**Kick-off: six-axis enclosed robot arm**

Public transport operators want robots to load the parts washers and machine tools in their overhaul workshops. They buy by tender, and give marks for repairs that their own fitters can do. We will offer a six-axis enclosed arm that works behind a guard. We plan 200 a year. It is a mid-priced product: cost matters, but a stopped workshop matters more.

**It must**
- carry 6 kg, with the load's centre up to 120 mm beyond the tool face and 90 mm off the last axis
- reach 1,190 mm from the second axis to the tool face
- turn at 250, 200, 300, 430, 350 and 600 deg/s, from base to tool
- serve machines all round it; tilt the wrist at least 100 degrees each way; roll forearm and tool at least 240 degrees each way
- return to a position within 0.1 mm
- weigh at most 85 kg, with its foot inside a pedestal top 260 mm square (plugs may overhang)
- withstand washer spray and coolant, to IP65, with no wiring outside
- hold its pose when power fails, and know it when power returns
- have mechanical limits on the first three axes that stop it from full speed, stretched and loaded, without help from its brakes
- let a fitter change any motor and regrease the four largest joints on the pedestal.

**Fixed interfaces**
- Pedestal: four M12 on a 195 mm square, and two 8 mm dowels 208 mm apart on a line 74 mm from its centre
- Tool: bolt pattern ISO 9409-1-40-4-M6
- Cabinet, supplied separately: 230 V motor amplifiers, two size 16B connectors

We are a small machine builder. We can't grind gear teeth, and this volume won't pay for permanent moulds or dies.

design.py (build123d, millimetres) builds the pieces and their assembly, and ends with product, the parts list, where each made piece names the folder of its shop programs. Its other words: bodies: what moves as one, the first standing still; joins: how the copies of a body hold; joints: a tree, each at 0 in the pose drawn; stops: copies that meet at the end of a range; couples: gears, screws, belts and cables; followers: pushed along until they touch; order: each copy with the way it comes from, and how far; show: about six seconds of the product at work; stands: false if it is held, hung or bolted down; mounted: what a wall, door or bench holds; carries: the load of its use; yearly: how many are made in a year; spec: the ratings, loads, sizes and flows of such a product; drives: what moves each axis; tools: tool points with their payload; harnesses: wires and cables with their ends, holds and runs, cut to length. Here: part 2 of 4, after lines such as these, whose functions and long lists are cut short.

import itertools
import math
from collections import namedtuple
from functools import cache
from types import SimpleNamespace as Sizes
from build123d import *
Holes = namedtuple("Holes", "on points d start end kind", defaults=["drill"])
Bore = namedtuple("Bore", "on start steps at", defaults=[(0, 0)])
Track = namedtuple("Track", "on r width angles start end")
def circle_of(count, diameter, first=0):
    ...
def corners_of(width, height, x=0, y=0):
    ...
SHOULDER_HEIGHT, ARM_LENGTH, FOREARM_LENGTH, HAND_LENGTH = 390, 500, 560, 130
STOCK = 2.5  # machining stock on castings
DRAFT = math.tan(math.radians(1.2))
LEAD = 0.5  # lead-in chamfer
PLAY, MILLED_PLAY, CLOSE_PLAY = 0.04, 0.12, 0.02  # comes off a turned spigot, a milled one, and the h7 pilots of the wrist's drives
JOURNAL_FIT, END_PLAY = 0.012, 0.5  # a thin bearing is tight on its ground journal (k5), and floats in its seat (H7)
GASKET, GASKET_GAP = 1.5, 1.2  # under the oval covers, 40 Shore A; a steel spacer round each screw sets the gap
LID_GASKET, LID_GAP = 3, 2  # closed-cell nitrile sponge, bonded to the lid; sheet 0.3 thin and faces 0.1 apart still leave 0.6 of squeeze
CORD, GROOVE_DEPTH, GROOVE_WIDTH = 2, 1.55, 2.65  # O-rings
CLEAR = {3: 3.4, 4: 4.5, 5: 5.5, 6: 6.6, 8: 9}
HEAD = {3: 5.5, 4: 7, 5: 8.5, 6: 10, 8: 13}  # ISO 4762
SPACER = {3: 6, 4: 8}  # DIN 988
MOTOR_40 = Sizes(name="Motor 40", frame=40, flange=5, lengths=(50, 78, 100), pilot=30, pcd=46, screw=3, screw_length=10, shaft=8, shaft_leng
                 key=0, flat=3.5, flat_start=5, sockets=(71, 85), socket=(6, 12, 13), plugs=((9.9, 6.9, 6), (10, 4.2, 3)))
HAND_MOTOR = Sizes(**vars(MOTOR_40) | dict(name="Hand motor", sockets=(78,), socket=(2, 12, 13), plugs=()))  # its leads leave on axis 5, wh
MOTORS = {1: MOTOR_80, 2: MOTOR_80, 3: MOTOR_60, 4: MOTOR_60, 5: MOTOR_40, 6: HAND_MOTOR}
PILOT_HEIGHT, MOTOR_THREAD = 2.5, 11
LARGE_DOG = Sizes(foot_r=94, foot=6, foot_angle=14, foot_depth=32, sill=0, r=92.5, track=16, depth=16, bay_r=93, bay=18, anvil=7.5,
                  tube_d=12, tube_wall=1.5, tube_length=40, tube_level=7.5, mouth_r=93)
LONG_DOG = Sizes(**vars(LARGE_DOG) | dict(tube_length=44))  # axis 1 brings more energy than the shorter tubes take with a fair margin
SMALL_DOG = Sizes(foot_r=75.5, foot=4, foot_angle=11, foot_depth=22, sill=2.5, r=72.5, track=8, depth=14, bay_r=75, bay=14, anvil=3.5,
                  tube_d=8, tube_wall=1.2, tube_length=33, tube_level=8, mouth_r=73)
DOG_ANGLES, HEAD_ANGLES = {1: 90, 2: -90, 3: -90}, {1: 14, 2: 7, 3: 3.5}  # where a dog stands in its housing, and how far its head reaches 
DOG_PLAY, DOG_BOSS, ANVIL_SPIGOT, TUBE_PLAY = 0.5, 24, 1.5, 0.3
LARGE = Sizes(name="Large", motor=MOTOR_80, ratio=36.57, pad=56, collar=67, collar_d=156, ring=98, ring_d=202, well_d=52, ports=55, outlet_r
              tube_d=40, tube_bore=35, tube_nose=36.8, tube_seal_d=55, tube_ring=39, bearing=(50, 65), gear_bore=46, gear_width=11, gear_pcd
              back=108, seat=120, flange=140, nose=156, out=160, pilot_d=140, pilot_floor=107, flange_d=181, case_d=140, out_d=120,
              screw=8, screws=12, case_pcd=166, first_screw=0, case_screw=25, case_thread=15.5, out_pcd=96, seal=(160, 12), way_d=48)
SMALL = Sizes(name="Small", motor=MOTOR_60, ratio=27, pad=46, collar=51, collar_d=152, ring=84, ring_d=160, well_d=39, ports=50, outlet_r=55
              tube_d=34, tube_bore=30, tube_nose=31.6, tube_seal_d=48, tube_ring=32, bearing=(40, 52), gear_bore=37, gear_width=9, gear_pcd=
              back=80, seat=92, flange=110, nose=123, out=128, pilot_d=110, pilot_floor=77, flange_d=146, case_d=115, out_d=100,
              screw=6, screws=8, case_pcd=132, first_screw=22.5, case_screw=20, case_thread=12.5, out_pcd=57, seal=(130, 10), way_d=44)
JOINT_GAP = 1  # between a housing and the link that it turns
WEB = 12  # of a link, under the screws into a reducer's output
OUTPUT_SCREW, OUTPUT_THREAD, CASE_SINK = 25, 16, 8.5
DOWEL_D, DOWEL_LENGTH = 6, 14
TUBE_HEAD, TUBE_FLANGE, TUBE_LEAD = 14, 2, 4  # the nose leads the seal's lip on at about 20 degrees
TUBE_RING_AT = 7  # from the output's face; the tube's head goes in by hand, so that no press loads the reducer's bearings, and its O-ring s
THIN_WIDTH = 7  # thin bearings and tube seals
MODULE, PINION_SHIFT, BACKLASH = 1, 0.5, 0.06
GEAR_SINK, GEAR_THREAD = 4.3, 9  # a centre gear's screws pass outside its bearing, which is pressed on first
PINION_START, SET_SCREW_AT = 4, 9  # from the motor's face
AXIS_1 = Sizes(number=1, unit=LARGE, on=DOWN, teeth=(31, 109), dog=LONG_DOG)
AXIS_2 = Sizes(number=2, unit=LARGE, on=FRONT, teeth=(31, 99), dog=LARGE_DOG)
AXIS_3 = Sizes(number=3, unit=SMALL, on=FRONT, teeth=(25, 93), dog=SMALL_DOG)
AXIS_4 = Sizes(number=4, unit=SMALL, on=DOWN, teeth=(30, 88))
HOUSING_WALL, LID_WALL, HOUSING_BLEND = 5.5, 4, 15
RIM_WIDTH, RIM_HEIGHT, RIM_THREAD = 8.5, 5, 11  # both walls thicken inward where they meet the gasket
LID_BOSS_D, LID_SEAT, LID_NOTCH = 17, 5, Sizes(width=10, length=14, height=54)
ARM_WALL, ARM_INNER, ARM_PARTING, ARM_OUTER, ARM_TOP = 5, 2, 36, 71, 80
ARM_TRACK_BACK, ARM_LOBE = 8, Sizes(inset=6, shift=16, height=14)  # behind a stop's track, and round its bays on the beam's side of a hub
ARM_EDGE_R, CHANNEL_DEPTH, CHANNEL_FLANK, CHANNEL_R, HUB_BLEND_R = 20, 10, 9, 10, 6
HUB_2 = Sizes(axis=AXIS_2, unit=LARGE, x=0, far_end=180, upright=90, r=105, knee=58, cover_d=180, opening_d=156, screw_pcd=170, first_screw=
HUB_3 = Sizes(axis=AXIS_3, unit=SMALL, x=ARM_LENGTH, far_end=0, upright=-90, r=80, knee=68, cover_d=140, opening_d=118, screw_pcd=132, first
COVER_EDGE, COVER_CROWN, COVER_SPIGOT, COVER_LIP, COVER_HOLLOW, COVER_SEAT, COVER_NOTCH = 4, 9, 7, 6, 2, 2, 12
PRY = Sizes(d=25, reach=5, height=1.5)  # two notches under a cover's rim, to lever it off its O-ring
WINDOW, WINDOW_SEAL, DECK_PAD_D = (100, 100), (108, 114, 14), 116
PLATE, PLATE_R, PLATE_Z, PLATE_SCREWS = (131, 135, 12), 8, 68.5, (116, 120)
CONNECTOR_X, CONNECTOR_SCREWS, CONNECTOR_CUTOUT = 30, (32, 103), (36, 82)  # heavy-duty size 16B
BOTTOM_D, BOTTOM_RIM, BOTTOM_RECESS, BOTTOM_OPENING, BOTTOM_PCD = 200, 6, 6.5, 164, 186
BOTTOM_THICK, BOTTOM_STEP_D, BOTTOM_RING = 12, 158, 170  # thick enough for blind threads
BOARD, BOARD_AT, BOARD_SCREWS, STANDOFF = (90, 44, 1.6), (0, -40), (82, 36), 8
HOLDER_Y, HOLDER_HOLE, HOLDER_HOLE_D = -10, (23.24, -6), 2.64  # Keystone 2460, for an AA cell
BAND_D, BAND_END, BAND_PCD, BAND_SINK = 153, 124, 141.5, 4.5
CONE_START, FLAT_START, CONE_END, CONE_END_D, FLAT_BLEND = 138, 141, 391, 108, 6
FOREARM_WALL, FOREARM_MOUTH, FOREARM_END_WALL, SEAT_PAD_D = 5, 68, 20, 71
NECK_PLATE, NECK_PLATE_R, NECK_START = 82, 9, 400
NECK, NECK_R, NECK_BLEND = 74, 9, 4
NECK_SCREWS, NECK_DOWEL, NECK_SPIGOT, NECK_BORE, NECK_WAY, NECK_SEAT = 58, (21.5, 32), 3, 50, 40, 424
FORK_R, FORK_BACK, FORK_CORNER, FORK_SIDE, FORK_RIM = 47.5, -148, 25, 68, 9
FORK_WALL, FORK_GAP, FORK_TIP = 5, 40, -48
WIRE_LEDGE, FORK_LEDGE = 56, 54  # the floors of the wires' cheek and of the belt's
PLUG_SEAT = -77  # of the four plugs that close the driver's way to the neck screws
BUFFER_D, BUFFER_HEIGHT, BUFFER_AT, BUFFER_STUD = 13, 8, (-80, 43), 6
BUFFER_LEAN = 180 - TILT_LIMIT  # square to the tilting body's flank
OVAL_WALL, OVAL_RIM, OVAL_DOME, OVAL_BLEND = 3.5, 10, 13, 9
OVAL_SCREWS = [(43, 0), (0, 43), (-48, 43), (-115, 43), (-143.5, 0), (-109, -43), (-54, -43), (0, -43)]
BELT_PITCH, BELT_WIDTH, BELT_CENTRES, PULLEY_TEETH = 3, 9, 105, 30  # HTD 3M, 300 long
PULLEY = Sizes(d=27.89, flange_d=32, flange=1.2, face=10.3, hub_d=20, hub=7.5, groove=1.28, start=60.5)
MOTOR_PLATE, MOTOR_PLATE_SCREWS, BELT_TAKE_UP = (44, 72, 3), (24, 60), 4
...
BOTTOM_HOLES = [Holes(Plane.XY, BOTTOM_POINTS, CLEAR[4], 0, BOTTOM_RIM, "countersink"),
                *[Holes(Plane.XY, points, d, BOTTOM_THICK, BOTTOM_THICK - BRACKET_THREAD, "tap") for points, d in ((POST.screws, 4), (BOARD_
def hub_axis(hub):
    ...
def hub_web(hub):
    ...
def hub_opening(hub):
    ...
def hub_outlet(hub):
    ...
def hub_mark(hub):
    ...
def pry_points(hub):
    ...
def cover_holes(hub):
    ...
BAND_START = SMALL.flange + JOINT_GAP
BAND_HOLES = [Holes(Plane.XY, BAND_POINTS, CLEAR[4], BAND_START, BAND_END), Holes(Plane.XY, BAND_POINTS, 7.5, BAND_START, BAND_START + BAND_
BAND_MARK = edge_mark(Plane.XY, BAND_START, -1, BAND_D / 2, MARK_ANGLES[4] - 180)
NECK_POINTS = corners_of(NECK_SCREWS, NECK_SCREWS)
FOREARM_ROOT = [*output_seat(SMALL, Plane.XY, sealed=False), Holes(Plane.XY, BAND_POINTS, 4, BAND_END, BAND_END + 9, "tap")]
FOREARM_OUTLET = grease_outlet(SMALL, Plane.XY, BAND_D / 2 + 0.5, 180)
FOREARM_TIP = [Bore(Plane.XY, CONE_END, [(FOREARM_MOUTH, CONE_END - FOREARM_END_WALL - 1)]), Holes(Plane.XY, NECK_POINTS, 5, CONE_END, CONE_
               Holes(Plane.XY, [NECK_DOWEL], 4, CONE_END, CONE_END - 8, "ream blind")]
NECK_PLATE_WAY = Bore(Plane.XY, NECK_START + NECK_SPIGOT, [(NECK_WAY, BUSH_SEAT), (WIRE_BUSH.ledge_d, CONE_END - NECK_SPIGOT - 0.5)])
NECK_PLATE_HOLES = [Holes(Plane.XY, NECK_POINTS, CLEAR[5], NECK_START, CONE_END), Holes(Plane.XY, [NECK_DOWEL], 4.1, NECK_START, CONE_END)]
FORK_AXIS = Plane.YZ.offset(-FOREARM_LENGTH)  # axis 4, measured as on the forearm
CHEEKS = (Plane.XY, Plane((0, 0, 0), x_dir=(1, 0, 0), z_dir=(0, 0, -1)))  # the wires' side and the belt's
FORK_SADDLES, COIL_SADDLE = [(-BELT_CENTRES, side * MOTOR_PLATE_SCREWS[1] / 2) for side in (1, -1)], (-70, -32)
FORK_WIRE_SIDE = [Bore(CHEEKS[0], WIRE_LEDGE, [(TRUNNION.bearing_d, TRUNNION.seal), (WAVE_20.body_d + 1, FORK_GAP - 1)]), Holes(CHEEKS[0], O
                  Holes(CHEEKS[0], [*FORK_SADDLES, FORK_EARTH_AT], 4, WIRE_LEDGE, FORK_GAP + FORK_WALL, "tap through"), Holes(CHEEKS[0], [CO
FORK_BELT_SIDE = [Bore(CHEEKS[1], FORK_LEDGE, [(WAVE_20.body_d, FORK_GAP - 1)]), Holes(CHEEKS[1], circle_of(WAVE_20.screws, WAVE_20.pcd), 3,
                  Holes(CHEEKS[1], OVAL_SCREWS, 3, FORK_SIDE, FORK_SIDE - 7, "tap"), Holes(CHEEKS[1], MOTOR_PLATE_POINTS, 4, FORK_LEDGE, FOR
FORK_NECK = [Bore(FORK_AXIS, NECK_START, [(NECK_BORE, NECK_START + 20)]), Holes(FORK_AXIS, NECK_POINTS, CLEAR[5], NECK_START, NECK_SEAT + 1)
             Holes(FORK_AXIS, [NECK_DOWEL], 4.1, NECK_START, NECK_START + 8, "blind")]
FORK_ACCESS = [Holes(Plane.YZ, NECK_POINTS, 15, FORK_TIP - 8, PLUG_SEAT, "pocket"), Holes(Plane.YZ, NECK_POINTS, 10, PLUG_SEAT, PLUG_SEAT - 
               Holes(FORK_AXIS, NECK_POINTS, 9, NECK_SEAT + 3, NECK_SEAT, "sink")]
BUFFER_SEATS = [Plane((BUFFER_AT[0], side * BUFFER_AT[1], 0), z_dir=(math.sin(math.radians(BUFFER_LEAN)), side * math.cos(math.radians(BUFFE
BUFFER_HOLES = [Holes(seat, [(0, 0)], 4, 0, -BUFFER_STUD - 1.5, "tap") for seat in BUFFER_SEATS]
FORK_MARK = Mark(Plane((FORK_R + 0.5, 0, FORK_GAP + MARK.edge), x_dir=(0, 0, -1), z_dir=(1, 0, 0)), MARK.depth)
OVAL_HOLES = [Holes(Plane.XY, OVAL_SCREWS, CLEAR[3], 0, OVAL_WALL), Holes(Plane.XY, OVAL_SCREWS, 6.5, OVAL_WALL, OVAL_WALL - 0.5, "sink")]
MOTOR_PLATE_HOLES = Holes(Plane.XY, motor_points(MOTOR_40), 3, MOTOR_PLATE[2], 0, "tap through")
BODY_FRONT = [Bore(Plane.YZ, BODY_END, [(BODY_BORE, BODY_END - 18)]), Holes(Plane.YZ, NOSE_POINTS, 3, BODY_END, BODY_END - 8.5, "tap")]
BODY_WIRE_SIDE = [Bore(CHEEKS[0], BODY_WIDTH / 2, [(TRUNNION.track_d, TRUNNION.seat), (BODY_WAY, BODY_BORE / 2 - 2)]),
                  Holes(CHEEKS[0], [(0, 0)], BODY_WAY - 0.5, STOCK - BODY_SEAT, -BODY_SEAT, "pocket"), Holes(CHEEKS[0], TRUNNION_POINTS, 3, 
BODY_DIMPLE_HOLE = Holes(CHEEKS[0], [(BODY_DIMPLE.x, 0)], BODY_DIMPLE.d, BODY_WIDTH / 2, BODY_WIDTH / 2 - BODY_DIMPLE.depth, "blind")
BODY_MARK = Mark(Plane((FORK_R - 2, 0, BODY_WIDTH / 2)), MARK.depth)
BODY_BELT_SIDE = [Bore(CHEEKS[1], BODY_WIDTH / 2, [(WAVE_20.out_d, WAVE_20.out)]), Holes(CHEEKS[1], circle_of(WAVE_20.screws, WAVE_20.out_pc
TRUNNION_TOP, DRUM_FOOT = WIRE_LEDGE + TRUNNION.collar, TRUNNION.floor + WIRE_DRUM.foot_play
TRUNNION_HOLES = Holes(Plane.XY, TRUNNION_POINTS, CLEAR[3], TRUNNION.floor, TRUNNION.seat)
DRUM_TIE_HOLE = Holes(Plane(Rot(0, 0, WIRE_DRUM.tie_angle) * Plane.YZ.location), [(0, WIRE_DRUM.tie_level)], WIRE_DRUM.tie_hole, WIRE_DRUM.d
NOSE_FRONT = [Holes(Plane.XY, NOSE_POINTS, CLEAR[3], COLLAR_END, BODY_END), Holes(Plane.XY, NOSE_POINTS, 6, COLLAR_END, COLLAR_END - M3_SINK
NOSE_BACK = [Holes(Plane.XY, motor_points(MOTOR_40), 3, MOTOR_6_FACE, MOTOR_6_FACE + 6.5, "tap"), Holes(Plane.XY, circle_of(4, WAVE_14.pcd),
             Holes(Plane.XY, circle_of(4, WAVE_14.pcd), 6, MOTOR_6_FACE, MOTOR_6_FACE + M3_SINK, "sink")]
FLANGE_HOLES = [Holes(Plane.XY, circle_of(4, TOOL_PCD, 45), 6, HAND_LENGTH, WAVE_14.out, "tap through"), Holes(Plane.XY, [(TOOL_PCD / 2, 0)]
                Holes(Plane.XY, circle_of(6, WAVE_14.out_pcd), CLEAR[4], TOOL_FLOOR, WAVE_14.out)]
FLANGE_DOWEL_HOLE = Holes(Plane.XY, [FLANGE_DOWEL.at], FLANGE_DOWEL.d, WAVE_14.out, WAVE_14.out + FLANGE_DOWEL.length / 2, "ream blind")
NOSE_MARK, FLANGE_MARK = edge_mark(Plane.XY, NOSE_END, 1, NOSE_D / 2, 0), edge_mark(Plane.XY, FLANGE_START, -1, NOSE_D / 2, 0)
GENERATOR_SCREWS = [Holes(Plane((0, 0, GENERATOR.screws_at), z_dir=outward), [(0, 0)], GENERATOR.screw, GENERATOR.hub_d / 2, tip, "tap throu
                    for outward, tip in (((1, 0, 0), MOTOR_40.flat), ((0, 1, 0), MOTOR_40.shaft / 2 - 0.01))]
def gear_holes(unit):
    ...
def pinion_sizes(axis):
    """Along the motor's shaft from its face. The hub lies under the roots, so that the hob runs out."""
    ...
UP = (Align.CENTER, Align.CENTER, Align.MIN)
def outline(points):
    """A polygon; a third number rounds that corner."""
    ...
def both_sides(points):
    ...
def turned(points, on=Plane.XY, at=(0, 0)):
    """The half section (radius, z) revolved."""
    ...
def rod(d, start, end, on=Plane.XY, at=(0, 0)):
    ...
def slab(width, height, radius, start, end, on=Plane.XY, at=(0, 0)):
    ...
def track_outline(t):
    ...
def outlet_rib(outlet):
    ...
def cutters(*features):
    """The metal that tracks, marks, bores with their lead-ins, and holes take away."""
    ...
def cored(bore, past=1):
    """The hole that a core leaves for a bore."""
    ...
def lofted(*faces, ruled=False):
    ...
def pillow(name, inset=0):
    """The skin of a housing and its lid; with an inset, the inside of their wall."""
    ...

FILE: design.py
def beyond_rim(name, inset, start):
    with BuildPart() as skin:
        add(rim_plane(name).offset(LID_GAP).location.inverse() * pillow(name, inset))
        add(rod(800, -300, start), mode=Mode.SUBTRACT)
    return skin.part


def lid_outside(name):
    """The rest of the skin, beyond the sloping rim"""
    return beyond_rim(name, 0, -STOCK)


def lid_room(name):
    r = LID_BOSS_D / 2
    with BuildPart() as room:
        add([beyond_rim(name, LID_WALL, RIM_HEIGHT), beyond_rim(name, RIM_WIDTH, -STOCK)])
        add([turned([(0, -10), (r, -10), (r + 3, 90), (0, 90)], at=p) for p in lid_points(name)], mode=Mode.SUBTRACT)
    return room.part


@cache
def lid(name):
    with BuildPart() as cover:
        add(lid_outside(name))
        add(rod(800, -10, 0), mode=Mode.SUBTRACT)
        add(lid_room(name), mode=Mode.SUBTRACT)
        with BuildSketch(*lid_notches(name)):
            SlotCenterPoint((LID_NOTCH.length / 2, 0), (0, 0), LID_NOTCH.width)
        extrude(amount=LID_NOTCH.height, mode=Mode.SUBTRACT)
        add(cutters(lid_holes(name)), mode=Mode.SUBTRACT)
    return cover.part


def make_shoulder_lid():
    return lid("shoulder")


def make_elbow_lid():
    return lid("elbow")


def lid_gasket(name):
    with BuildPart() as gasket:
        extrude(lid(name).faces().filter_by(GeomType.PLANE).sort_by(Axis.Z)[0], amount=LID_GASKET, dir=(0, 0, 1))
        with Locations(*lid_points(name)):
            Hole(SPACER[4] / 2)
    return gasket.part


def make_shoulder_gasket():
    return lid_gasket("shoulder")


def make_elbow_gasket():
    return lid_gasket("elbow")


# ---------------------------------------------------------------- upper arm

def arm_section(hub, inset=0):
    """Across the beam: round edges, draft from the parting, and the channel in the inner face."""
    half, floor, flank = hub.r - 0.5 - inset, ARM_INNER + CHANNEL_DEPTH + inset, hub.channel + inset / 2
    side = [(flank, floor, CHANNEL_R + inset), (flank + CHANNEL_FLANK, ARM_INNER + inset, CHANNEL_R - inset),
            (half - (ARM_PARTING - ARM_INNER) * DRAFT, ARM_INNER + inset, hub.edge_r - inset), (half, ARM_PARTING),
            (half - (ARM_OUTER - ARM_PARTING) * DRAFT, ARM_OUTER - inset, ARM_EDGE_R - inset)]
    return Plane.YZ.offset(hub.x) * outline(both_sides(side))


def arm_outside():
    with BuildPart() as arm:
        add(lofted(arm_section(HUB_2), arm_section(HUB_3), ruled=True))
        for hub in (HUB_2, HUB_3):
            top = hub.cover_d / 2 + 0.5
            drum = turned([(0, -STOCK), (hub.r - (ARM_PARTING + STOCK) * DRAFT, -STOCK), (hub.r, ARM_PARTING), (hub.r - (hub.knee - ARM_PARTING) * DRAFT, hub.knee, ARM_EDGE_R),
                           (top, ARM_TOP), (top - 0.2, ARM_TOP + STOCK), (0, ARM_TOP + STOCK)])
            add(Pos(hub.x, 0) * Rot(0, 0, hub.first_screw + 180) * drum)
        fillet(arm.edges().filter_by(GeomType.BSPLINE).filter_by_position(Axis.Z, ARM_OUTER - 6, ARM_OUTER + 1), HUB_BLEND_R)
        for hub in (HUB_2, HUB_3):
            r, towards_beam = hub.r - ARM_LOBE.inset, math.copysign(ARM_LOBE.shift, ARM_LENGTH / 2 - hub.x)
            add(turned([(0, -STOCK), (r - 0.5, -STOCK), (r, ARM_LOBE.height), (0, ARM_LOBE.height)], at=(hub.x + towards_beam, 0)))
    return arm.part


def arm_room():
    with BuildPart() as room:
        add(lofted(arm_section(HUB_2, ARM_WALL), arm_section(HUB_3, ARM_WALL), ruled=True))
        for hub in (HUB_2, HUB_3):
            r, mouth, sleeve, web, at = hub.r - ARM_WALL - 1.5, hub.opening_d / 2 - STOCK, hub.unit.seal[0] / 2 + 6, hub_web(hub), (hub.x, 0)
            ring, back = hub.unit.dog.bay_r + hub.unit.dog.bay / 2 + ARM_TRACK_BACK, hub.unit.dog.depth + ARM_TRACK_BACK
            add(turned([(0, 0), (ring, 0), (ring, back, 4), (sleeve + 6, back), (sleeve, web - 4), (mouth + 1, web - 4), (mouth - 3, web + STOCK),
                        (0, web + STOCK)], at=at), mode=Mode.SUBTRACT)
            add(turned([(0, web + STOCK), (mouth - 3, web + STOCK), (mouth + 1, web - 4), (r, web - 4, 4), (r, hub.knee - 4, 4), (mouth + 10, ARM_TOP - 15), (mouth, ARM_TOP - 15),
                        (mouth, ARM_TOP + STOCK + 1), (0, ARM_TOP + STOCK + 1)], at=at))
            add(outlet_rib(hub_outlet(hub)), mode=Mode.SUBTRACT)
            add(cored(output_seat(hub.unit, hub_axis(hub))[0]))
    return room.part


def make_upper_arm():
    with BuildPart() as arm:
        add(arm_outside())
        add(arm_room(), mode=Mode.SUBTRACT)
        add(slab(3 * ARM_LENGTH, ARM_LENGTH, 0, 0, ARM_TOP), mode=Mode.INTERSECT)
        for hub in (HUB_2, HUB_3):
            add(cutters(*output_seat(hub.unit, hub_axis(hub)), *hub_opening(hub)), mode=Mode.SUBTRACT)
            add(cutters(*stop_track(hub.axis, hub_axis(hub)), hub_mark(hub), *hub_outlet(hub)), mode=Mode.SUBTRACT)
    return arm.part


# ---------------------------------------------------------------- forearm

def forearm_cone(start, end, inset=0):
    """A cone with four flats, which meet the neck plate's square."""
    radius = lambda z: BAND_D / 2 - inset + (CONE_END_D - BAND_D) / 2 * (z - CONE_START) / (CONE_END - CONE_START)
    across = lambda z: 2 * radius(FLAT_START) + (NECK_PLATE - 2 * inset - 2 * radius(FLAT_START)) * (z - FLAT_START) / (CONE_END - FLAT_START)
    root = [(radius(start), start, 6)] if inset else [(BAND_D / 2 + (CONE_START - start) * DRAFT, start), (BAND_D / 2, CONE_START)]
    with BuildPart() as cone:
        add(Rot(0, 0, 45) * turned([(0, start), *root, (radius(end), end), (0, end)]))
        add(lofted(*[Pos(0, 0, z) * outline(corners_of(across(z), across(z))) for z in (start - 1, end + 1)], ruled=True), mode=Mode.INTERSECT)
    return cone.part


def forearm_outside():
    with BuildPart() as forearm:
        add(forearm_cone(SMALL.nose - 1 - STOCK, CONE_END + STOCK))
        fillet([e for e in forearm.edges() if CONE_START + 1 < e.center().Z < CONE_END and e.geom_type != GeomType.LINE], FLAT_BLEND)
    return forearm.part


def forearm_room():
    with BuildPart() as room:
        add(forearm_cone(CONE_START, CONE_END - FOREARM_END_WALL, FOREARM_WALL))
        add(rod(SEAT_PAD_D, CONE_START - 1, SMALL.out + WEB + STOCK), mode=Mode.SUBTRACT)
        add([cored(FOREARM_ROOT[0]), cored(FOREARM_TIP[0])])
    return room.part


def make_forearm():
    spigot, face = (SMALL.seal[0] - MILLED_PLAY) / 2, SMALL.nose - 1
    with BuildPart() as forearm:
        add(forearm_outside())
        add(forearm_room(), mode=Mode.SUBTRACT)
        add(turned([(0, face), (spigot - LEAD, face), (spigot, face + LEAD), (spigot, BAND_END), (BAND_D, BAND_END), (BAND_D, CONE_END), (0, CONE_END)]), mode=Mode.INTERSECT)
        add([rod(SEAT_PAD_D + 1, SMALL.out + WEB, SMALL.out + WEB + STOCK + 1), *cutters(*FOREARM_ROOT, *FOREARM_TIP, *FOREARM_OUTLET)], mode=Mode.SUBTRACT)
    return forearm.part


# ---------------------------------------------------------------- wrist

def oval(inset, z=0):
    """The outline of a cheek and its cover."""
    r, back = FORK_R - inset, FORK_BACK + inset
    with BuildSketch() as cheek:
        with BuildLine():
            Polyline((0, r), (back, r), (back, -r), (0, -r))
            ThreePointArc((0, -r), (r, 0), (0, r))
        make_face()
        fillet(cheek.vertices().group_by(Axis.X)[0], max(FORK_CORNER - inset, 6))
    return Pos(0, 0, z) * cheek.face()


def fork_wedge(inset, half_width):
    """All that lies ahead of the fork's root. It is pointed, and stays clear of the tilting body until a buffer is pressed flat."""
    outward, seat = Vector(0, 1).rotate(Axis.Z, 90 - BUFFER_LEAN), Vector(BUFFER_AT)
    knee, edge = seat - outward * (BUFFER_D / 2 + 1), seat + outward * 30
    side = [(knee.X, knee.Y), (edge.X, edge.Y), (edge.X, 2 * FORK_R), (2 * FORK_R, 2 * FORK_R)]
    wedge = outline([(FORK_TIP, 0), *side, *[(x, -y) for x, y in reversed(side)]])
    return Solid.extrude(Pos(-1.25 * inset, 0, -half_width) * wedge, (0, 0, 2 * half_width))


def fork_outside():
    side, half = FORK_SIDE + STOCK, NECK / 2
    neck = outline(both_sides([(half * (1 - DRAFT), -half, NECK_R), (half, 0), (half * (1 - DRAFT), half, NECK_R)]))
    with BuildPart() as fork:
        add(lofted(oval(0, -side), oval(-side * DRAFT), oval(0, side), ruled=True))
        extrude(FORK_AXIS.offset(NECK_START - STOCK) * neck, amount=32, dir=(1, 0, 0))
        fillet(fork.edges(Select.NEW), NECK_BLEND)
    return fork.part


def fork_room():
    floor, open_to, back, mouth = FORK_GAP + FORK_WALL, FORK_SIDE + STOCK + 1, FORK_BACK + FORK_WALL, NECK_BORE / 2 - STOCK
    with BuildPart() as room:
        extrude(oval(FORK_RIM + 1.5), amount=open_to, both=True)
        extrude(oval(FORK_WALL - 1), amount=FORK_LEDGE - 1, both=True)
        add(fork_wedge(FORK_WALL, floor), mode=Mode.SUBTRACT)
        for cheek, ledge in zip(CHEEKS, (WIRE_LEDGE + STOCK, FORK_LEDGE + STOCK)):  # hubs round axis 5, ledges beside motor 5
            add([rod(2 * FORK_R - 4, floor - 1, ledge, cheek), *[slab(38, 24, 4, floor, ledge, cheek, (-BELT_CENTRES, y)) for y in (-36, 36)]], mode=Mode.SUBTRACT)
        add(slab(36, 24, 4, floor, WIRE_LEDGE + STOCK, at=(COIL_SADDLE[0] - 10, -36)), mode=Mode.SUBTRACT)  # one ledge runs on under the coil's tie mount
        for x, y in NECK_POINTS:  # bosses for the neck screws and their plugs
            at = (x + math.copysign(6, x), y)
            add([slab(26, 14, 6, NECK_START, NECK_SEAT + 1.5, FORK_AXIS, at), slab(33, 21, 8, PLUG_SEAT - 8, FORK_TIP, Plane.YZ, at)], mode=Mode.SUBTRACT)
        add([rod(11, -13, 0, seat) for seat in BUFFER_SEATS], mode=Mode.SUBTRACT)
        add([fork_wedge(0, FORK_GAP), cored(FORK_NECK[0]), rod(WAVE_20.body_d - 2 * STOCK, -FORK_SIDE, FORK_SIDE)])
        add(turned([(0, back - 9), (mouth - 1, back - 9), (mouth + 8, back), (0, back)], Plane.YZ))  # the neck's bore flares where the harness turns out of it
    return room.part


def make_fork():
    with BuildPart() as fork:
        add(fork_outside())
        add(fork_room(), mode=Mode.SUBTRACT)
        add(slab(2 * (FOREARM_LENGTH - NECK_START), 4 * FORK_R, 0, -FORK_SIDE, FORK_SIDE), mode=Mode.INTERSECT)
        for cheek, ledge in zip(CHEEKS, (WIRE_LEDGE, FORK_LEDGE)):
            extrude(cheek * oval(FORK_RIM, ledge), amount=FORK_SIDE, dir=cheek.z_dir, mode=Mode.SUBTRACT)
        add(cutters(*FORK_WIRE_SIDE, *FORK_BELT_SIDE, *FORK_NECK, *FORK_ACCESS, *BUFFER_HOLES, FORK_MARK), mode=Mode.SUBTRACT)
    return fork.part


def oval_cover_outside():
    with BuildPart() as cover:
        add(lofted(oval(OVAL_RIM, OVAL_WALL), oval(OVAL_RIM + OVAL_DOME - 1, OVAL_WALL + OVAL_DOME), ruled=True))
        fillet(cover.edges().group_by(Axis.Z)[-1], OVAL_BLEND)
        add(lofted(oval(-0.1, -STOCK), oval(0.1, OVAL_WALL), ruled=True))
    return cover.part


def oval_cover_room():
    inner = OVAL_RIM + 1.5
    with BuildPart() as room:
        add(lofted(oval(inner - STOCK, -STOCK), oval(inner + OVAL_DOME - 1, OVAL_DOME), ruled=True))
        fillet(room.edges().group_by(Axis.Z)[-1], OVAL_BLEND - OVAL_WALL)
    return room.part


def make_oval_cover():
    with BuildPart() as cover:
        add(oval_cover_outside())
        split(bisect_by=Plane.XY)
        add([oval_cover_room(), *cutters(*OVAL_HOLES)], mode=Mode.SUBTRACT)
    return cover.part


def body_section(radius):
    half, side = BODY_HEIGHT / 2, BODY_WIDTH / 2
    return [(half - side * DRAFT, -side, radius), (half, 0), (half - side * DRAFT, side, radius)]


def body_outside():
    with BuildPart() as body:
        add(lofted(*[Plane.YZ.offset(x) * outline(both_sides(body_section(radius))) for x, radius in BODY_CORNERS], ruled=True))
        revolve(Plane.YZ * outline([(0, -BODY_WIDTH / 2), *body_section(BODY_CORNERS[0][1]), (0, BODY_WIDTH / 2)]), Axis.Z, 180)
    return body.part


def body_room():
    rows = [(BODY_FLOOR, BODY_POCKET, 6), (-8, BODY_BORE + 6, 6), (24, BODY_BORE + 6, 6), (BODY_END - 16, BODY_BORE + 6, 27)]
    with BuildPart() as room:
        add(lofted(*[Plane.YZ.offset(x) * outline([(*p, radius) for p in corners_of(height, BODY_BORE + 0.5)]) for x, height, radius in rows], ruled=True))
        add(rod(WAVE_20.out_d + 8, BODY_SEAT - 2, BODY_WIDTH / 2, CHEEKS[1]), mode=Mode.SUBTRACT)  # the boss over the reducer's output
        add([cored(BODY_FRONT[0]), rod(BODY_WAY - 2 * STOCK, 0, BODY_WIDTH / 2 + 1)])
    return room.part


def make_tilting_body():
    with BuildPart() as body:
        add(body_outside())
        add(body_room(), mode=Mode.SUBTRACT)
        split(bisect_by=Plane.YZ.offset(BODY_END), keep=Keep.BOTTOM)
        add(cutters(*BODY_FRONT, *BODY_WIRE_SIDE, *BODY_BELT_SIDE, BODY_DIMPLE_HOLE, BODY_MARK), mode=Mode.SUBTRACT)
    return body.part


# ---------------------------------------------------------------- turned pieces

def broken(section, edge=LEAD):
    """A half section with its outside corners chamfered where it names them: (radius, z, True)."""
    points = []
    for k, p in enumerate(section):
        corner = Vector(*p[:2])
        near = [corner + (Vector(*q[:2]) - corner).normalized() * edge for q in (section[k - 1], section[(k + 1) % len(section)])]
        points += [(q.X, q.Y) for q in near] if len(p) == 3 else [p]
    return points

def turned_piece(section, *features):
    with BuildPart() as piece:
        with BuildSketch(Plane.XZ):
            Polygon(*section, align=None)
        revolve(axis=Axis.Z)
        if features:
            add(cutters(*features), mode=Mode.SUBTRACT)
    return piece.part


def cover_section(hub):
    """From the middle of the hollow, over the spigot and its O-ring groove, to the edge of the dome."""
    spigot, root, groove = hub.opening_d / 2 - 0.05, hub.opening_d / 2 - GROOVE_DEPTH, (COVER_SPIGOT + GROOVE_WIDTH) / 2
    return broken([(0, COVER_HOLLOW), (spigot - COVER_LIP, COVER_HOLLOW), (spigot - COVER_LIP, -COVER_SPIGOT, True), (spigot, -COVER_SPIGOT, True), (spigot, -groove), (root, -groove),
                   (root, GROOVE_WIDTH - groove), (spigot, GROOVE_WIDTH - groove), (spigot, 0), (hub.cover_d / 2, 0), (hub.cover_d / 2, COVER_EDGE)])


def dome_radius(hub):
    rise = COVER_CROWN - COVER_EDGE
    return (hub.cover_d ** 2 / 4 + rise ** 2) / (2 * rise)


def round_cover(hub):
    with BuildPart() as cover:
        with BuildSketch(Plane.XZ):
            with BuildLine():
                Polyline((0, COVER_CROWN), *cover_section(hub))
                RadiusArc((0, COVER_CROWN), (hub.cover_d / 2, COVER_EDGE), dome_radius(hub))
            make_face()
        revolve(axis=Axis.Z)
        with BuildSketch(Plane.XY.offset(COVER_SEAT)):
            with PolarLocations(hub.screw_pcd / 2 + COVER_NOTCH / 2, 3):
                SlotCenterToCenter(COVER_NOTCH, COVER_NOTCH)
        extrude(amount=COVER_CROWN, mode=Mode.SUBTRACT)
        add([*cutters(cover_holes(hub)), *[rod(PRY.d, 0, PRY.height, at=p) for p in pry_points(hub)]], mode=Mode.SUBTRACT)
    return cover.part


def make_shoulder_cover():
    return round_cover(HUB_2)


def make_elbow_cover():
    return round_cover(HUB_3)


def tube_groove(u):
    """For the O-ring in a cable tube's head."""
    return [(r, u.out - TUBE_RING_AT + side * GROOVE_WIDTH / 2) for side in (-1, 1) for r in ((u.bore - PLAY) / 2, u.bore / 2 - GROOVE_DEPTH)[::-side]]


def tube_section(u, stock=0):
    """The flange lies trapped between the reducer and its link; stock is left for grinding the seal's track."""
    bore, shank, head, flange, start = u.tube_bore / 2, u.tube_d / 2 + stock, (u.bore - PLAY) / 2, u.way_d / 2 + TUBE_FLANGE, u.collar - TUBE_LEAD
    cone = TUBE_LEAD * (2 * shank - u.tube_nose) / (u.tube_d - u.tube_nose)
    return broken([(bore, start, True), (u.tube_nose / 2, start), (shank, start + cone), (shank, u.out - TUBE_HEAD), (head, u.out - TUBE_HEAD, True), *tube_groove(u),
                   (head, u.out - TUBE_FLANGE), (flange, u.out - TUBE_FLANGE), (flange, u.out - 0.2, True), (bore, u.out - 0.2, True)], 0.4)


def make_large_tube():
    return turned_piece(tube_section(LARGE))


def make_small_tube():
    return turned_piece(tube_section(SMALL))


BAND_SECTION = broken([(SMALL.seal[0] / 2, BAND_START, True), (BAND_D / 2, BAND_START, True), (BAND_D / 2, BAND_END, True), (SMALL.seal[0] / 2, BAND_END, True)])
NOSE_GROOVE = [(r, NOSE_RING_AT + side * GROOVE_WIDTH / 2) for side in (-1, 1) for r in ((BODY_BORE - PLAY) / 2, BODY_BORE / 2 - GROOVE_DEPTH)[::-side]]
NOSE_SECTION = broken([(HAND_MOTOR.pilot / 2, MOTOR_6_FACE, True), ((BODY_BORE - PLAY) / 2, MOTOR_6_FACE, True), *NOSE_GROOVE, ((BODY_BORE - PLAY) / 2, BODY_END), (COLLAR_D / 2, BODY_END, True),
                       (COLLAR_D / 2, COLLAR_END, True), (NOSE_D / 2, COLLAR_END), (NOSE_D / 2, NOSE_END, True), (WAVE_14.d / 2, NOSE_END, True), (WAVE_14.d / 2, WAVE_14.back),
                       (HAND_MOTOR.pilot / 2, WAVE_14.back)])
FLANGE_SECTION = broken([(0, WAVE_14.out - 2), ((WAVE_14.pilot_d - PLAY) / 2, WAVE_14.out - 2, True), ((WAVE_14.pilot_d - PLAY) / 2, WAVE_14.out), (FLANGE_NECK_D / 2, WAVE_14.out, True),
                         (FLANGE_NECK_D / 2, FLANGE_START), (NOSE_D / 2, FLANGE_START, True), (NOSE_D / 2, HAND_LENGTH, True), (TOOL_RECESS / 2, HAND_LENGTH, True),
                         (TOOL_RECESS / 2, TOOL_FLOOR), (0, TOOL_FLOOR)])


def make_ring_band():
    return turned_piece(BAND_SECTION, *BAND_HOLES, BAND_MARK)


def trunnion_section(stock=0):
    """Stock is left for grinding the seal's track and the bearing's seat."""
    t = TRUNNION
    bore, track, journal, collar, cup = t.bore / 2, t.track_d / 2 + stock, (t.d + JOURNAL_FIT) / 2 + stock, t.collar_d / 2, t.cup_d / 2
    cone = (t.seal - t.seat) * (2 * track - t.foot_d) / (t.track_d - t.foot_d)
    return broken([(bore, t.seat, True), (t.foot_d / 2, t.seat), (track, t.seat + cone), (track, t.seal + THIN_WIDTH), (journal, t.seal + THIN_WIDTH, True), (journal, WIRE_LEDGE),
                   (collar, WIRE_LEDGE), (collar, TRUNNION_TOP, True), (cup, TRUNNION_TOP, True), (cup, t.floor), (bore, t.floor, True)])


def make_trunnion():
    return turned_piece(trunnion_section(), TRUNNION_HOLES)


def drum_section():
    d, foot, face = WIRE_DRUM, (TRUNNION.cup_d + WIRE_DRUM.press) / 2, TRUNNION_TOP + WIRE_DRUM.flange
    return broken([(d.bore / 2, DRUM_FOOT, True), (foot, DRUM_FOOT, True), (foot, TRUNNION_TOP), (d.flange_d / 2, TRUNNION_TOP), (d.flange_d / 2, face, True), (d.d / 2, face),
                   (d.d / 2, d.top, True), (d.bore / 2, d.top, True)])


def make_wire_drum():
    """Its flange keeps the coil off the bearing, and the notches in its foot take the heads of the trunnion's screws, so that it can't turn."""
    d = WIRE_DRUM
    with BuildPart() as drum:
        add(turned_piece(drum_section(), DRUM_TIE_HOLE))
        with BuildSketch(Plane.XY.offset(d.gate)):
            Polygon((0, 0), *[Vector(d.d, 0).rotate(Axis.Z, d.gate_middle + side * d.gate_angle / 2) for side in (-1, 0, 1)], align=None)
        extrude(amount=d.top - d.gate, mode=Mode.SUBTRACT)
        with BuildSketch(Plane.XY.offset(DRUM_FOOT)):
            for turn in (45, -45):
                Rectangle(d.flange_d, d.notch, rotation=turn)
        extrude(amount=d.notch_depth, mode=Mode.SUBTRACT)
    return drum.part


def make_nose():
    return turned_piece(NOSE_SECTION, *NOSE_FRONT, *NOSE_BACK, NOSE_MARK)


def make_tool_flange():
    return turned_piece(FLANGE_SECTION, *FLANGE_HOLES, FLANGE_DOWEL_HOLE, FLANGE_MARK)


# ---------------------------------------------------------------- end stops

def dog_head(axis):
    """Its two faces meet the crush tubes square."""
    dog, half = axis.dog, HEAD_ANGLES[axis.number]
    with BuildSketch() as head:
        add(track_outline(Track(Plane.XY, dog.r, head_width(axis), (-half - 5, half + 5), 0, 0)))
        with Locations(*[anvil_place(dog, side * half, side) * Pos(anvil_face(dog), 0) for side in (-1, 1)]):
            Rectangle(dog.tube_length, 2 * dog.bay, align=(Align.MIN, Align.CENTER), mode=Mode.SUBTRACT)
    return head.face()


def dog_layers(axis):
    """Outline, start and end of a dog's foot, of the sill that ties a narrow head to it, and of the head."""
    u, dog, step = axis.unit, axis.unit.dog, axis.unit.flange + DOG_PLAY
    foot, sill = [track_outline(Track(Plane.XY, r, width, (-half, half), 0, 0))
                  for r, width, half in ((dog.foot_r, dog.foot - MILLED_PLAY, dog.foot_angle), (dog.r, head_width(axis), dog.foot_angle - 2))]
    levels = [u.flange - dog.foot_depth, step, step + dog.sill, u.flange + JOINT_GAP + dog.depth - DOG_PLAY]
    return [(shape, start, end) for shape, start, end in zip((foot, sill, dog_head(axis)), levels, levels[1:]) if end > start]


def stop_dog(axis):
    with BuildPart() as dog:
        for shape, start, end in dog_layers(axis):
            with BuildSketch(Plane.XY.offset(start)):
                add(shape)
            extrude(amount=end - start)
    return dog.part


def make_sliding_dog():
    return stop_dog(AXIS_1)


def make_large_stop_dog():
    return stop_dog(AXIS_2)


def make_small_stop_dog():
    return stop_dog(AXIS_3)


def anvil(dog):
    """Its round back lies in the end of a bay, and its spigot carries the crush tube."""
    with BuildPart() as piece:
        with BuildSketch(Plane.XY.offset(DOG_PLAY)):
            Circle((dog.bay - PLAY) / 2)
        extrude(amount=dog.depth - DOG_PLAY)
        split(bisect_by=crush_axis(dog), keep=Keep.BOTTOM)
        with BuildSketch(crush_axis(dog)):
            Circle(anvil_spigot(dog) / 2)
        extrude(amount=ANVIL_SPIGOT)
    return piece.part


def anvil_spigot(dog):
    return dog.tube_d - 2 * dog.tube_wall - TUBE_PLAY


def make_large_anvil():
    return anvil(LARGE_DOG)


def make_small_anvil():
    return anvil(SMALL_DOG)


def crush_tube(dog):
    with BuildPart() as tube:
        with BuildSketch():
            Circle(dog.tube_d / 2)
            Circle(dog.tube_d / 2 - dog.tube_wall, mode=Mode.SUBTRACT)
        extrude(amount=dog.tube_length)
    return tube.part


def make_large_crush_tube():
    return crush_tube(LARGE_DOG)


def make_long_crush_tube():
    return crush_tube(LONG_DOG)


def make_small_crush_tube():
    return crush_tube(SMALL_DOG)


# ---------------------------------------------------------------- gears

def gear_outline(teeth, shift):
    """Involute teeth of 20 degrees, hobbed and case-hardened; their flanks aren't ground"""
    pitch, angle = MODULE * teeth / 2, math.radians(20)
    base, root, tip = pitch * math.cos(angle), pitch + MODULE * (shift - 1.25), pitch + MODULE * (shift + 1)
    involute = lambda a: math.tan(a) - a
    half = lambda r: (MODULE * (math.pi / 2 + 2 * shift * math.tan(angle)) - BACKLASH) / (2 * pitch) + involute(angle) - involute(math.acos(base / r))
    at = lambda r, k, side: Vector(r, 0).rotate(Axis.Z, 360 * k / teeth + side * math.degrees(half(r)))
    edges = []
    for k in range(teeth):
        edges += [Edge.make_three_point_arc(*[at(r, k, -1) for r in (root, (root + tip) / 2, tip)]), Edge.make_three_point_arc(*[at(tip, k, side) for side in (-1, 0, 1)]),
                  Edge.make_three_point_arc(*[at(r, k, 1) for r in (tip, (root + tip) / 2, root)]), Edge.make_line(at(root, k, 1), at(root, k + 1, -1))]
    return Face(Wire(edges))


def pinion(axis):
    p = pinion_sizes(axis)
    with BuildPart() as gear:
        extrude(Pos(0, 0, p.teeth_start) * gear_outline(axis.teeth[0], PINION_SHIFT), amount=p.end - p.teeth_start)
        add(rod(p.hub_d, PINION_START, p.teeth_start))
        add(cutters(Bore(Plane.XY, PINION_START, [(p.bore, p.end)]), pinion_screw(axis)), mode=Mode.SUBTRACT)
        Box(p.keyway, axis.unit.motor.key, p.end, align=(Align.MIN, Align.CENTER, Align.MIN), mode=Mode.SUBTRACT)
    return gear.part


def pinion_screw(axis):
    p = pinion_sizes(axis)
    return Holes(Plane((0, 0, SET_SCREW_AT), z_dir=(0, 1, 0)), [(0, 0)], 4, p.hub_d / 2, p.bore / 2 - 1, "tap through")


def gear_section(axis, stock=0):
    """The centre gear's blank; stock is left for grinding its bore and bearing seat."""
    u = axis.unit
    bore, seat, tip, start, face = u.gear_bore / 2 - stock, (u.bearing[0] + JOURNAL_FIT) / 2 + stock, MODULE * (axis.teeth[1] / 2 + 1 - PINION_SHIFT), bearing_start(u), gear_start(u)
    shoulder = u.bearing[0] / 2 + 1.8
    return broken([(bore, start, True), (seat, start, True), (seat, face - 1), (shoulder, face - 1), (shoulder, face), (tip, face), (tip, face + u.gear_width), (bore, face + u.gear_width, True)], 0.4 + stock)


def centre_gear(axis):
    u = axis.unit
    with BuildPart() as gear:
        add(turned([(min(r, u.gear_pcd / 2 + 8), z) for r, z in gear_section(axis)]))
        with BuildSketch(Plane.XY.offset(gear_start(u))):
            add(gear_outline(axis.teeth[1], -PINION_SHIFT))
            Circle(u.gear_pcd / 2 + 6, mode=Mode.SUBTRACT)
        extrude(amount=u.gear_width)
        add(cutters(*gear_holes(u)), mode=Mode.SUBTRACT)
    return gear.part


def make_pinion_1():
    return pinion(AXIS_1)


def make_pinion_3():
    return pinion(AXIS_3)


def make_pinion_4():
    return pinion(AXIS_4)


def make_centre_gear_1():
    return centre_gear(AXIS_1)


def make_centre_gear_2():
    return centre_gear(AXIS_2)


def make_centre_gear_3():
    return centre_gear(AXIS_3)


def make_centre_gear_4():
    return centre_gear(AXIS_4)


# ---------------------------------------------------------------- plates, brackets and gaskets

def make_neck_plate():
    with BuildPart() as plate:
        with BuildSketch(Plane.XY.offset(CONE_END)):
            RectangleRounded(NECK_PLATE, NECK_PLATE, NECK_PLATE_R)
        extrude(amount=NECK_START - CONE_END)
        for d, face, end in ((FOREARM_MOUTH, CONE_END, CONE_END - NECK_SPIGOT), (NECK_BORE, NECK_START, NECK_START + NECK_SPIGOT)):
            add(turned(broken([(0, face), ((d - MILLED_PLAY) / 2, face), ((d - MILLED_PLAY) / 2, end, True), (0, end)])))
        add(cutters(NECK_PLATE_WAY, Bore(Plane.XY, CONE_END - NECK_SPIGOT, [(WIRE_BUSH.ledge_d, CONE_END)]), *NECK_PLATE_HOLES), mode=Mode.SUBTRACT)
    return plate.part


def window_seal(grow=0):
    """The middle line of the O-ring round the base's window."""
    width, height, radius = WINDOW_SEAL
    return outline([(*p, radius + grow) for p in corners_of(width + 2 * grow, height + 2 * grow)])


def connector_blank():
    with BuildSketch() as blank:
        RectangleRounded(*PLATE[:2], PLATE_R)
        with GridLocations(2 * CONNECTOR_X, 0, 2, 1):
            RectangleRounded(*CONNECTOR_CUTOUT, 3, mode=Mode.SUBTRACT)
    return blank.face()


def make_connector_plate():
    with BuildPart() as plate:
        extrude(connector_blank(), amount=PLATE[2])
        with BuildSketch():
            add(window_seal(GROOVE_WIDTH / 2))
            add(window_seal(-GROOVE_WIDTH / 2), mode=Mode.SUBTRACT)
        extrude(amount=GROOVE_DEPTH, mode=Mode.SUBTRACT)
        add(cutters(*PLATE_HOLES, PLATE_EARTH), mode=Mode.SUBTRACT)
    return plate.part


def make_window_o_ring():
    path = window_seal().outer_wire()
    with BuildPart() as ring:
        with BuildSketch(Plane(path @ 0, z_dir=path % 0)):
            Circle(CORD / 2)
        sweep(path=path)
    return ring.part


def make_bottom_plate():
    with BuildPart() as plate:
        Cylinder(BOTTOM_D / 2, BOTTOM_RIM, align=UP)
        Cylinder(BOTTOM_STEP_D / 2, BOTTOM_THICK, align=UP)
        add([face_groove(BOTTOM_RING, BOTTOM_RIM, -1), *cutters(*BOTTOM_HOLES)], mode=Mode.SUBTRACT)
    return plate.part


def make_oval_gasket():
    with BuildPart() as gasket:
        with BuildSketch():
            add(oval(0))
            add(oval(FORK_RIM), mode=Mode.SUBTRACT)
            with Locations(*OVAL_SCREWS):
                Circle(SPACER[3] / 2, mode=Mode.SUBTRACT)
        extrude(amount=GASKET)
    return gasket.part


def make_wire_bush():
    b = WIRE_BUSH
    with BuildPart() as bush:
        with BuildSketch():
            Circle(b.d / 2)
            Circle(b.bore / 2, mode=Mode.SUBTRACT)
            Rectangle(b.d, b.slit, align=(Align.MIN, Align.CENTER), mode=Mode.SUBTRACT)
        extrude(amount=b.thick)
    return bush.part


def make_motor_plate():
    with BuildPart() as plate:
        with BuildSketch():
            RectangleRounded(*MOTOR_PLATE[:2], 5)
            Circle(MOTOR_40.pilot / 2 + 0.15, mode=Mode.SUBTRACT)
            with GridLocations(*MOTOR_PLATE_SCREWS, 2, 2):
                SlotCenterToCenter(BELT_TAKE_UP, CLEAR[4], mode=Mode.SUBTRACT)
        extrude(amount=MOTOR_PLATE[2])
        add(cutters(MOTOR_PLATE_HOLES), mode=Mode.SUBTRACT)
    return plate.part


def tongue_outline(b, length):
    """From the tip down y: a waist for the cable tie, then the taper to the root."""
    t = TONGUE
    upper, lower = t.tie - t.notch / 2, t.tie + t.notch / 2
    taper = [(b.root / 2, b.height - 5 * SHEET)] if b.root > t.width else []
    return outline(both_sides([(t.width / 2, 0), (t.width / 2, upper), (t.waist / 2, upper), (t.waist / 2, lower), (t.width / 2, lower), *taper, (b.root / 2, length)]))


def tongue_length(b):
    return b.height - SHEET - BEND_R


def bend_start(b):
    """Where the foot turns up, so that the tie lies beside the axis."""
    return TONGUE.face + SHEET + BEND_R + (tongue_length(b) - TONGUE.tie) * math.sin(math.radians(b.lean))


def tongue_plane(b):
    """The face on which the harness lies, from the tip down y."""
    return Plane(Pos(0, bend_start(b), SHEET + BEND_R) * Rot(b.lean - 90, 0, 0) * Pos(0, -tongue_length(b), -SHEET - BEND_R))


def bracket(b):
    """A foot, a bend and a tongue."""
    with BuildPart() as piece:
        with BuildSketch():
            with Locations((0, b.foot_y)):
                RectangleRounded(*b.foot, 3)
                Rectangle(b.root, b.foot_y - bend_start(b), align=(Align.CENTER, Align.MAX))
            with Locations(*b.screws):
                Circle(CLEAR[4] / 2, mode=Mode.SUBTRACT)
        extrude(amount=SHEET)
        revolve(piece.faces().sort_by(Axis.Y)[0], Axis((0, bend_start(b), SHEET + BEND_R), (-1, 0, 0)), 90 - b.lean)
        with BuildSketch(tongue_plane(b)):
            add(tongue_outline(b, tongue_length(b)))
        extrude(amount=SHEET)
    return piece.part


def make_cable_bracket():
    return bracket(BRACKET)


def make_long_bracket():
    return bracket(LONG_BRACKET)


def make_cable_post():
    return bracket(POST)


def make_battery_board():
    with BuildPart() as board:
        with BuildSketch():
            Rectangle(*BOARD[:2])
            with GridLocations(*BOARD_SCREWS, 2, 2):
                Circle(1.6, mode=Mode.SUBTRACT)
            with Locations(*[(side * HOLDER_HOLE[0], HOLDER_Y + side * HOLDER_HOLE[1]) for side in (-1, 1)]):
                Circle(HOLDER_HOLE_D / 2, mode=Mode.SUBTRACT)
        extrude(amount=BOARD[2])
    return board.part


# ---------------------------------------------------------------- bought: motors and reducers
# The motors have the usual flanges of their frames. The reducers have the ratings and masses of their classes, but no one maker's lengths and hole patterns

def socket_plane(motor, k):
    """The mouth of a motor's power (0) or encoder (1) socket; z is the way the plug comes out, x the row of pins."""
    thick, _, across = motor.socket
    if motor.frame == MOTOR_40.frame:
        return Plane((-motor.frame / 2 - thick, 0, -motor.sockets[k]), x_dir=(0, 1, 0), z_dir=(-1, 0, 0))
    return Plane((-(motor.frame + thick) / 2, across / 2, -motor.sockets[k]), x_dir=(0, 0, 1), z_dir=(0, 1, 0))


@cache
def motor_case(name):
    m = next(motor for motor in MOTORS.values() if motor.name == name)
    frame, length, notch, (thick, along, across) = m.frame, m.lengths[2], m.frame - m.pcd / math.sqrt(2) + HEAD[m.screw] + 2.5, m.socket
    with BuildPart() as case:
        with BuildSketch():
            RectangleRounded(frame, frame, frame / 16)
        extrude(amount=3 - length)
        with BuildSketch(Plane.XY.offset(-m.flange)):  # the key's way to the screws
            with GridLocations(frame, frame, 2, 2):
                RectangleRounded(notch, notch, frame / 16)
        extrude(amount=-length, mode=Mode.SUBTRACT)
        with BuildSketch(Plane.XY.offset(-length)):  # encoder cap
            Circle(0.31 * frame)
            Rectangle(frame / 2, 0.29 * frame, align=(Align.MAX, Align.CENTER))
        extrude(amount=3)
        pilot = (m.pilot - (CLOSE_PLAY if m is HAND_MOTOR else PLAY)) / 2
        add(turned(broken([(0, 0), (pilot, 0), (pilot, PILOT_HEIGHT, True), (0, PILOT_HEIGHT)])))
        with Locations(*[(-(frame + thick) / 2, 0, -z) for z in m.sockets]):
            Box(thick, across, along)
        for k, (wide, high, deep) in enumerate(m.plugs):
            add(slab(wide + 0.4, high + 0.4, 0, -deep - 0.3, 0, socket_plane(m, k)), mode=Mode.SUBTRACT)
        add(cutters(Holes(Plane.XY, motor_points(m), CLEAR[m.screw], 0, -m.flange)), mode=Mode.SUBTRACT)
        add([rod(m.shaft + 0.1, 8 - length, PILOT_HEIGHT), rod(frame / 2 + 1, 5 - m.lengths[0], -10)], mode=Mode.SUBTRACT)
    return case.part


def motor_length(motor, k):
    """The stator (0), the brake (1) or the encoder (2)."""
    with BuildPart() as length:
        add(motor_case(motor.name))
        add(rod(3 * motor.frame, -motor.lengths[k], -motor.lengths[k - 1] if k else PILOT_HEIGHT), mode=Mode.INTERSECT)
    return length.part


def make_rotor(m):
    with BuildPart() as rotor:
        add(turned(broken([(0, 9 - m.lengths[2]), (m.shaft / 2 - 0.01, 9 - m.lengths[2]), (m.shaft / 2 - 0.01, m.shaft_length, True), (0, m.shaft_length)])))
        add(rod(m.frame / 2, 5.2 - m.lengths[0], -10.2))
        if m.key:  # DIN 6885 A
            with BuildSketch(Plane.YZ):
                with Locations((0, m.shaft_length / 2 + 2)):
                    SlotOverall(m.shaft_length - 10, m.key - 0.02, rotation=90)
            extrude(amount=m.key_top)
        else:
            with Locations((m.flat, 0, m.flat_start)):
                Box(m.shaft, m.shaft, m.shaft_length, align=(Align.MIN, Align.CENTER, Align.MIN), mode=Mode.SUBTRACT)
    return rotor.part


def seat_ring(u):
    return u.pilot_d + 4


def output_ring(u):
    return u.out_d - 10


def face_groove(bore, face, way):
    r = (bore + CORD) / 2
    return turned([(r + dr, face + dz) for dr, dz in corners_of(GROOVE_WIDTH, GROOVE_DEPTH, 0, way * GROOVE_DEPTH / 2)])


def make_reducer_case(u):
    pilot, hub, out, floor = (u.pilot_d - PLAY) / 2, u.hub_d / 2 + 0.05, u.out_d / 2 + 0.05, u.seat - 2
    return turned_piece(broken([(hub, u.back), (pilot, u.back, True), (pilot, u.seat), (u.flange_d / 2, u.seat, True), (u.flange_d / 2, u.flange), (u.case_d / 2, u.flange),
                                (u.case_d / 2, u.nose, True), (out, u.nose), (out, floor), (hub, floor)]),
                        Holes(Plane.XY, case_points(u), CLEAR[u.screw], u.flange, u.seat),
                        Holes(Plane.XY, case_points(u), HEAD[u.screw] + 0.5, u.flange, u.flange - CASE_SINK)) - face_groove(seat_ring(u), u.seat, 1)


def make_reducer_output(u):
    bore, out, floor, recess = u.bore / 2, (u.out_d - PLAY) / 2, u.seat - 1.8, u.way_d / 2 + TUBE_FLANGE + 0.3
    return turned_piece(broken([(bore, floor), (out, floor), (out, u.out, True), (recess, u.out), (recess, u.out - TUBE_FLANGE), (bore, u.out - TUBE_FLANGE, True)]),
                        Holes(Plane.XY, output_points(u), u.screw, u.out, u.out - OUTPUT_THREAD),
                        Holes(Plane.XY, [(0, u.out_pcd / 2)], DOWEL_D + 0.02, u.out, u.out - 8)) - face_groove(output_ring(u), u.out, -1)


def make_reducer_input(u):
    bore, pilot, face = u.tube_d / 2 + 0.5, (u.gear_bore - PLAY) / 2, gear_start(u) + u.gear_width
    return turned_piece(broken([(bore, face - 3), (pilot, face - 3, True), (pilot, face), (u.hub_d / 2, face), (u.hub_d / 2, u.seat - 2), (bore, u.seat - 2)]),
                        Holes(Plane.XY, gear_holes(u)[0].points, 4, face, face + GEAR_THREAD))


def make_tilt_reducer_case():
    w, top = WAVE_20, FORK_LEDGE + WAVE_20.flange
    body, out = (w.body_d - CLOSE_PLAY) / 2, w.out_d / 2 + 0.05
    return turned_piece(broken([(out, w.nose), (body, w.nose, True), (body, FORK_LEDGE), (w.flange_d / 2, FORK_LEDGE), (w.flange_d / 2, top, True), (4.05, top), (4.05, top - 3), (out, top - 3)]),
                        Holes(Plane.XY, circle_of(w.screws, w.pcd), CLEAR[3], top, FORK_LEDGE))


def make_tilt_reducer_output():
    w, out = WAVE_20, (WAVE_20.out_d - CLOSE_PLAY) / 2
    return turned_piece(broken([(0, w.out), (out, w.out, True), (out, FORK_LEDGE - 4), (0, FORK_LEDGE - 4)]), Holes(Plane.XY, circle_of(w.screws, w.out_pcd), 4, w.out, w.out + WAVE_THREAD))


def make_tilt_wave_generator():
    shaft, back, end = MOTOR_40.shaft / 2 - 0.01, FORK_LEDGE + WAVE_20.flange - 3.2, FORK_LEDGE + MOTOR_40.shaft_length
    with BuildPart() as generator:
        add(turned(broken([(0, FORK_LEDGE - 3.8), (20, FORK_LEDGE - 3.8), (20, back), (shaft, back), (shaft, end, True), (0, end)])))
        with Locations((MOTOR_40.flat, 0, PULLEY.start)):
            Box(8, 8, 25, align=(Align.MIN, Align.CENTER, Align.MIN), mode=Mode.SUBTRACT)
    return generator.part


def make_flange_reducer_case():
    w, r, out = WAVE_14, (WAVE_14.d - CLOSE_PLAY) / 2, WAVE_14.out_d / 2 + 0.05
    return turned_piece(broken([(16.05, w.back), (r, w.back, True), (r, w.nose), (out, w.nose), (out, w.nose - 7.5), (16.05, w.nose - 7.5)]),
                        Holes(Plane.XY, circle_of(4, w.pcd), 3, w.back, w.back + WAVE_THREAD))


def make_flange_reducer_output():
    w = WAVE_14
    return turned_piece(broken([(0, w.nose - 7.3), (w.out_d / 2, w.nose - 7.3), (w.out_d / 2, w.out, True), (w.pilot_d / 2, w.out, True), (w.pilot_d / 2, w.out - 3), (0, w.out - 3)]),
                        Holes(Plane.XY, circle_of(6, w.out_pcd), 4, w.out, w.out - WAVE_THREAD),
                        Holes(Plane.XY, [FLANGE_DOWEL.at], FLANGE_DOWEL.d + 0.02, w.out, w.out - FLANGE_DOWEL.length / 2 - 1))


def make_generator_hub():
    """It butts on the end of the shaft's flat, has two set screws, and drives the coupling's disc by a tongue."""
    g, back = GENERATOR, MOTOR_6_FACE + MOTOR_40.flat_start
    with BuildPart() as hub:
        add([rod(g.hub_d, back, OLDHAM.start), slab(g.hub_d - 1, OLDHAM.tongue, 0, OLDHAM.start, OLDHAM.start + OLDHAM.slot_depth - 0.1)])
        with BuildSketch(Plane.XY.offset(back)):
            Circle(MOTOR_40.shaft / 2)
            with Locations((MOTOR_40.flat + 0.01, 0)):
                Rectangle(2, 8, align=(Align.MIN, Align.CENTER), mode=Mode.SUBTRACT)
        extrude(amount=MOTOR_40.shaft_length, mode=Mode.SUBTRACT)
        add([rod(g.screw, 0, g.hub_d, screw.on) for screw in GENERATOR_SCREWS], mode=Mode.SUBTRACT)
    return hub.part


def make_oldham_disc():
    o, across, slot = OLDHAM, GENERATOR.hub_d + 1, OLDHAM.tongue + CLOSE_PLAY
    with BuildPart() as disc:
        add(rod(GENERATOR.hub_d, o.start, o.end))
        add([rod(MOTOR_40.shaft + 2 * o.play, o.start, o.end), slab(across, slot, 0, o.start, o.start + o.slot_depth), slab(slot, across, 0, o.end - o.slot_depth, o.end)], mode=Mode.SUBTRACT)
    return disc.part

def make_flange_wave_generator():
    """It stays in its reducer, clear of the motor's shaft; its tongue lies across the hub's."""
    g, o = GENERATOR, OLDHAM
    with BuildPart() as generator:
        add(rod(g.d, g.start, g.start + g.length))
        add(cutters(Bore(Plane.XY, g.start, [(g.hub_d + 2 * o.play, o.end)])), mode=Mode.SUBTRACT)
        add(slab(o.tongue, g.hub_d - 1, 0, o.end - o.slot_depth + 0.1, o.end))
        add(rod(MOTOR_40.shaft + 2 * o.play, g.start, g.start + g.length), mode=Mode.SUBTRACT)
    return generator.part


def make_pulley():
    p = PULLEY
    with BuildPart() as pulley:
        Cylinder(p.hub_d / 2, p.hub, align=UP)
        with Locations((0, 0, p.hub), (0, 0, p.hub + p.flange + p.face)):
            Cylinder(p.flange_d / 2, p.flange, align=UP)
        with BuildSketch(Plane.XY.offset(p.hub + p.flange)):
            Circle(p.d / 2)
            with PolarLocations(p.d / 2, PULLEY_TEETH):
                SlotOverall(2 * p.groove, 2.2, mode=Mode.SUBTRACT)
        extrude(amount=p.face)
        Hole(MOTOR_40.shaft / 2)
        add(rod(4, 0, p.hub_d, Plane.YZ, (0, p.hub / 2)), mode=Mode.SUBTRACT)
    return pulley.part


def make_belt():
    pitch_d = PULLEY_TEETH * BELT_PITCH / math.pi
    run, half = round(BELT_CENTRES / BELT_PITCH), PULLEY_TEETH // 2
    straight = [Pos((k + 0.5) * BELT_PITCH - BELT_CENTRES / 2, PULLEY.d / 2) * Rot(0, 0, 90) for k in range(run)]
    curved = [Pos(BELT_CENTRES / 2, 0) * Rot(0, 0, 180 * (k + 0.5) / half - 90) * Pos(PULLEY.d / 2, 0) for k in range(half)]
    with BuildPart() as belt:
        with BuildSketch():
            SlotCenterToCenter(BELT_CENTRES, pitch_d + 1.6)
            SlotCenterToCenter(BELT_CENTRES, PULLEY.d, mode=Mode.SUBTRACT)
            with Locations(*[Rot(0, 0, turn) * tooth * Pos(-0.2, 0) for turn in (0, 180) for tooth in straight + curved]):
                Circle(0.95)
        extrude(amount=BELT_WIDTH / 2, both=True)
    return belt.part


# ---------------------------------------------------------------- bought: bearings, seals, fittings and screws

def raceway(r):
    return [(r - depth, THIN_WIDTH / 2 + z) for depth, z in ((0, -1.6), (0.7, -0.6), (0.7, 0.6), (0, 1.6))]


def make_inner_ring(bore, outside):
    land = bore / 2 + (outside - bore) / 7
    return turned_piece(broken([(bore / 2, 0, True), (land, 0), *raceway(land), (land, THIN_WIDTH), (bore / 2, THIN_WIDTH, True)], 0.4))


def make_outer_ring(bore, outside):
    """With its balls and shields."""
    ball, race = bore / 2 + (outside - bore) / 7 + 0.05, outside / 2 - (outside - bore) / 7
    return turned_piece(broken([(ball, 0.4), (race, 0.4), (race, 0), (outside / 2, 0, True), (outside / 2, THIN_WIDTH, True), (race, THIN_WIDTH), (race, THIN_WIDTH - 0.4),
                                (ball, THIN_WIDTH - 0.4), *reversed(raceway(ball))], 0.3))
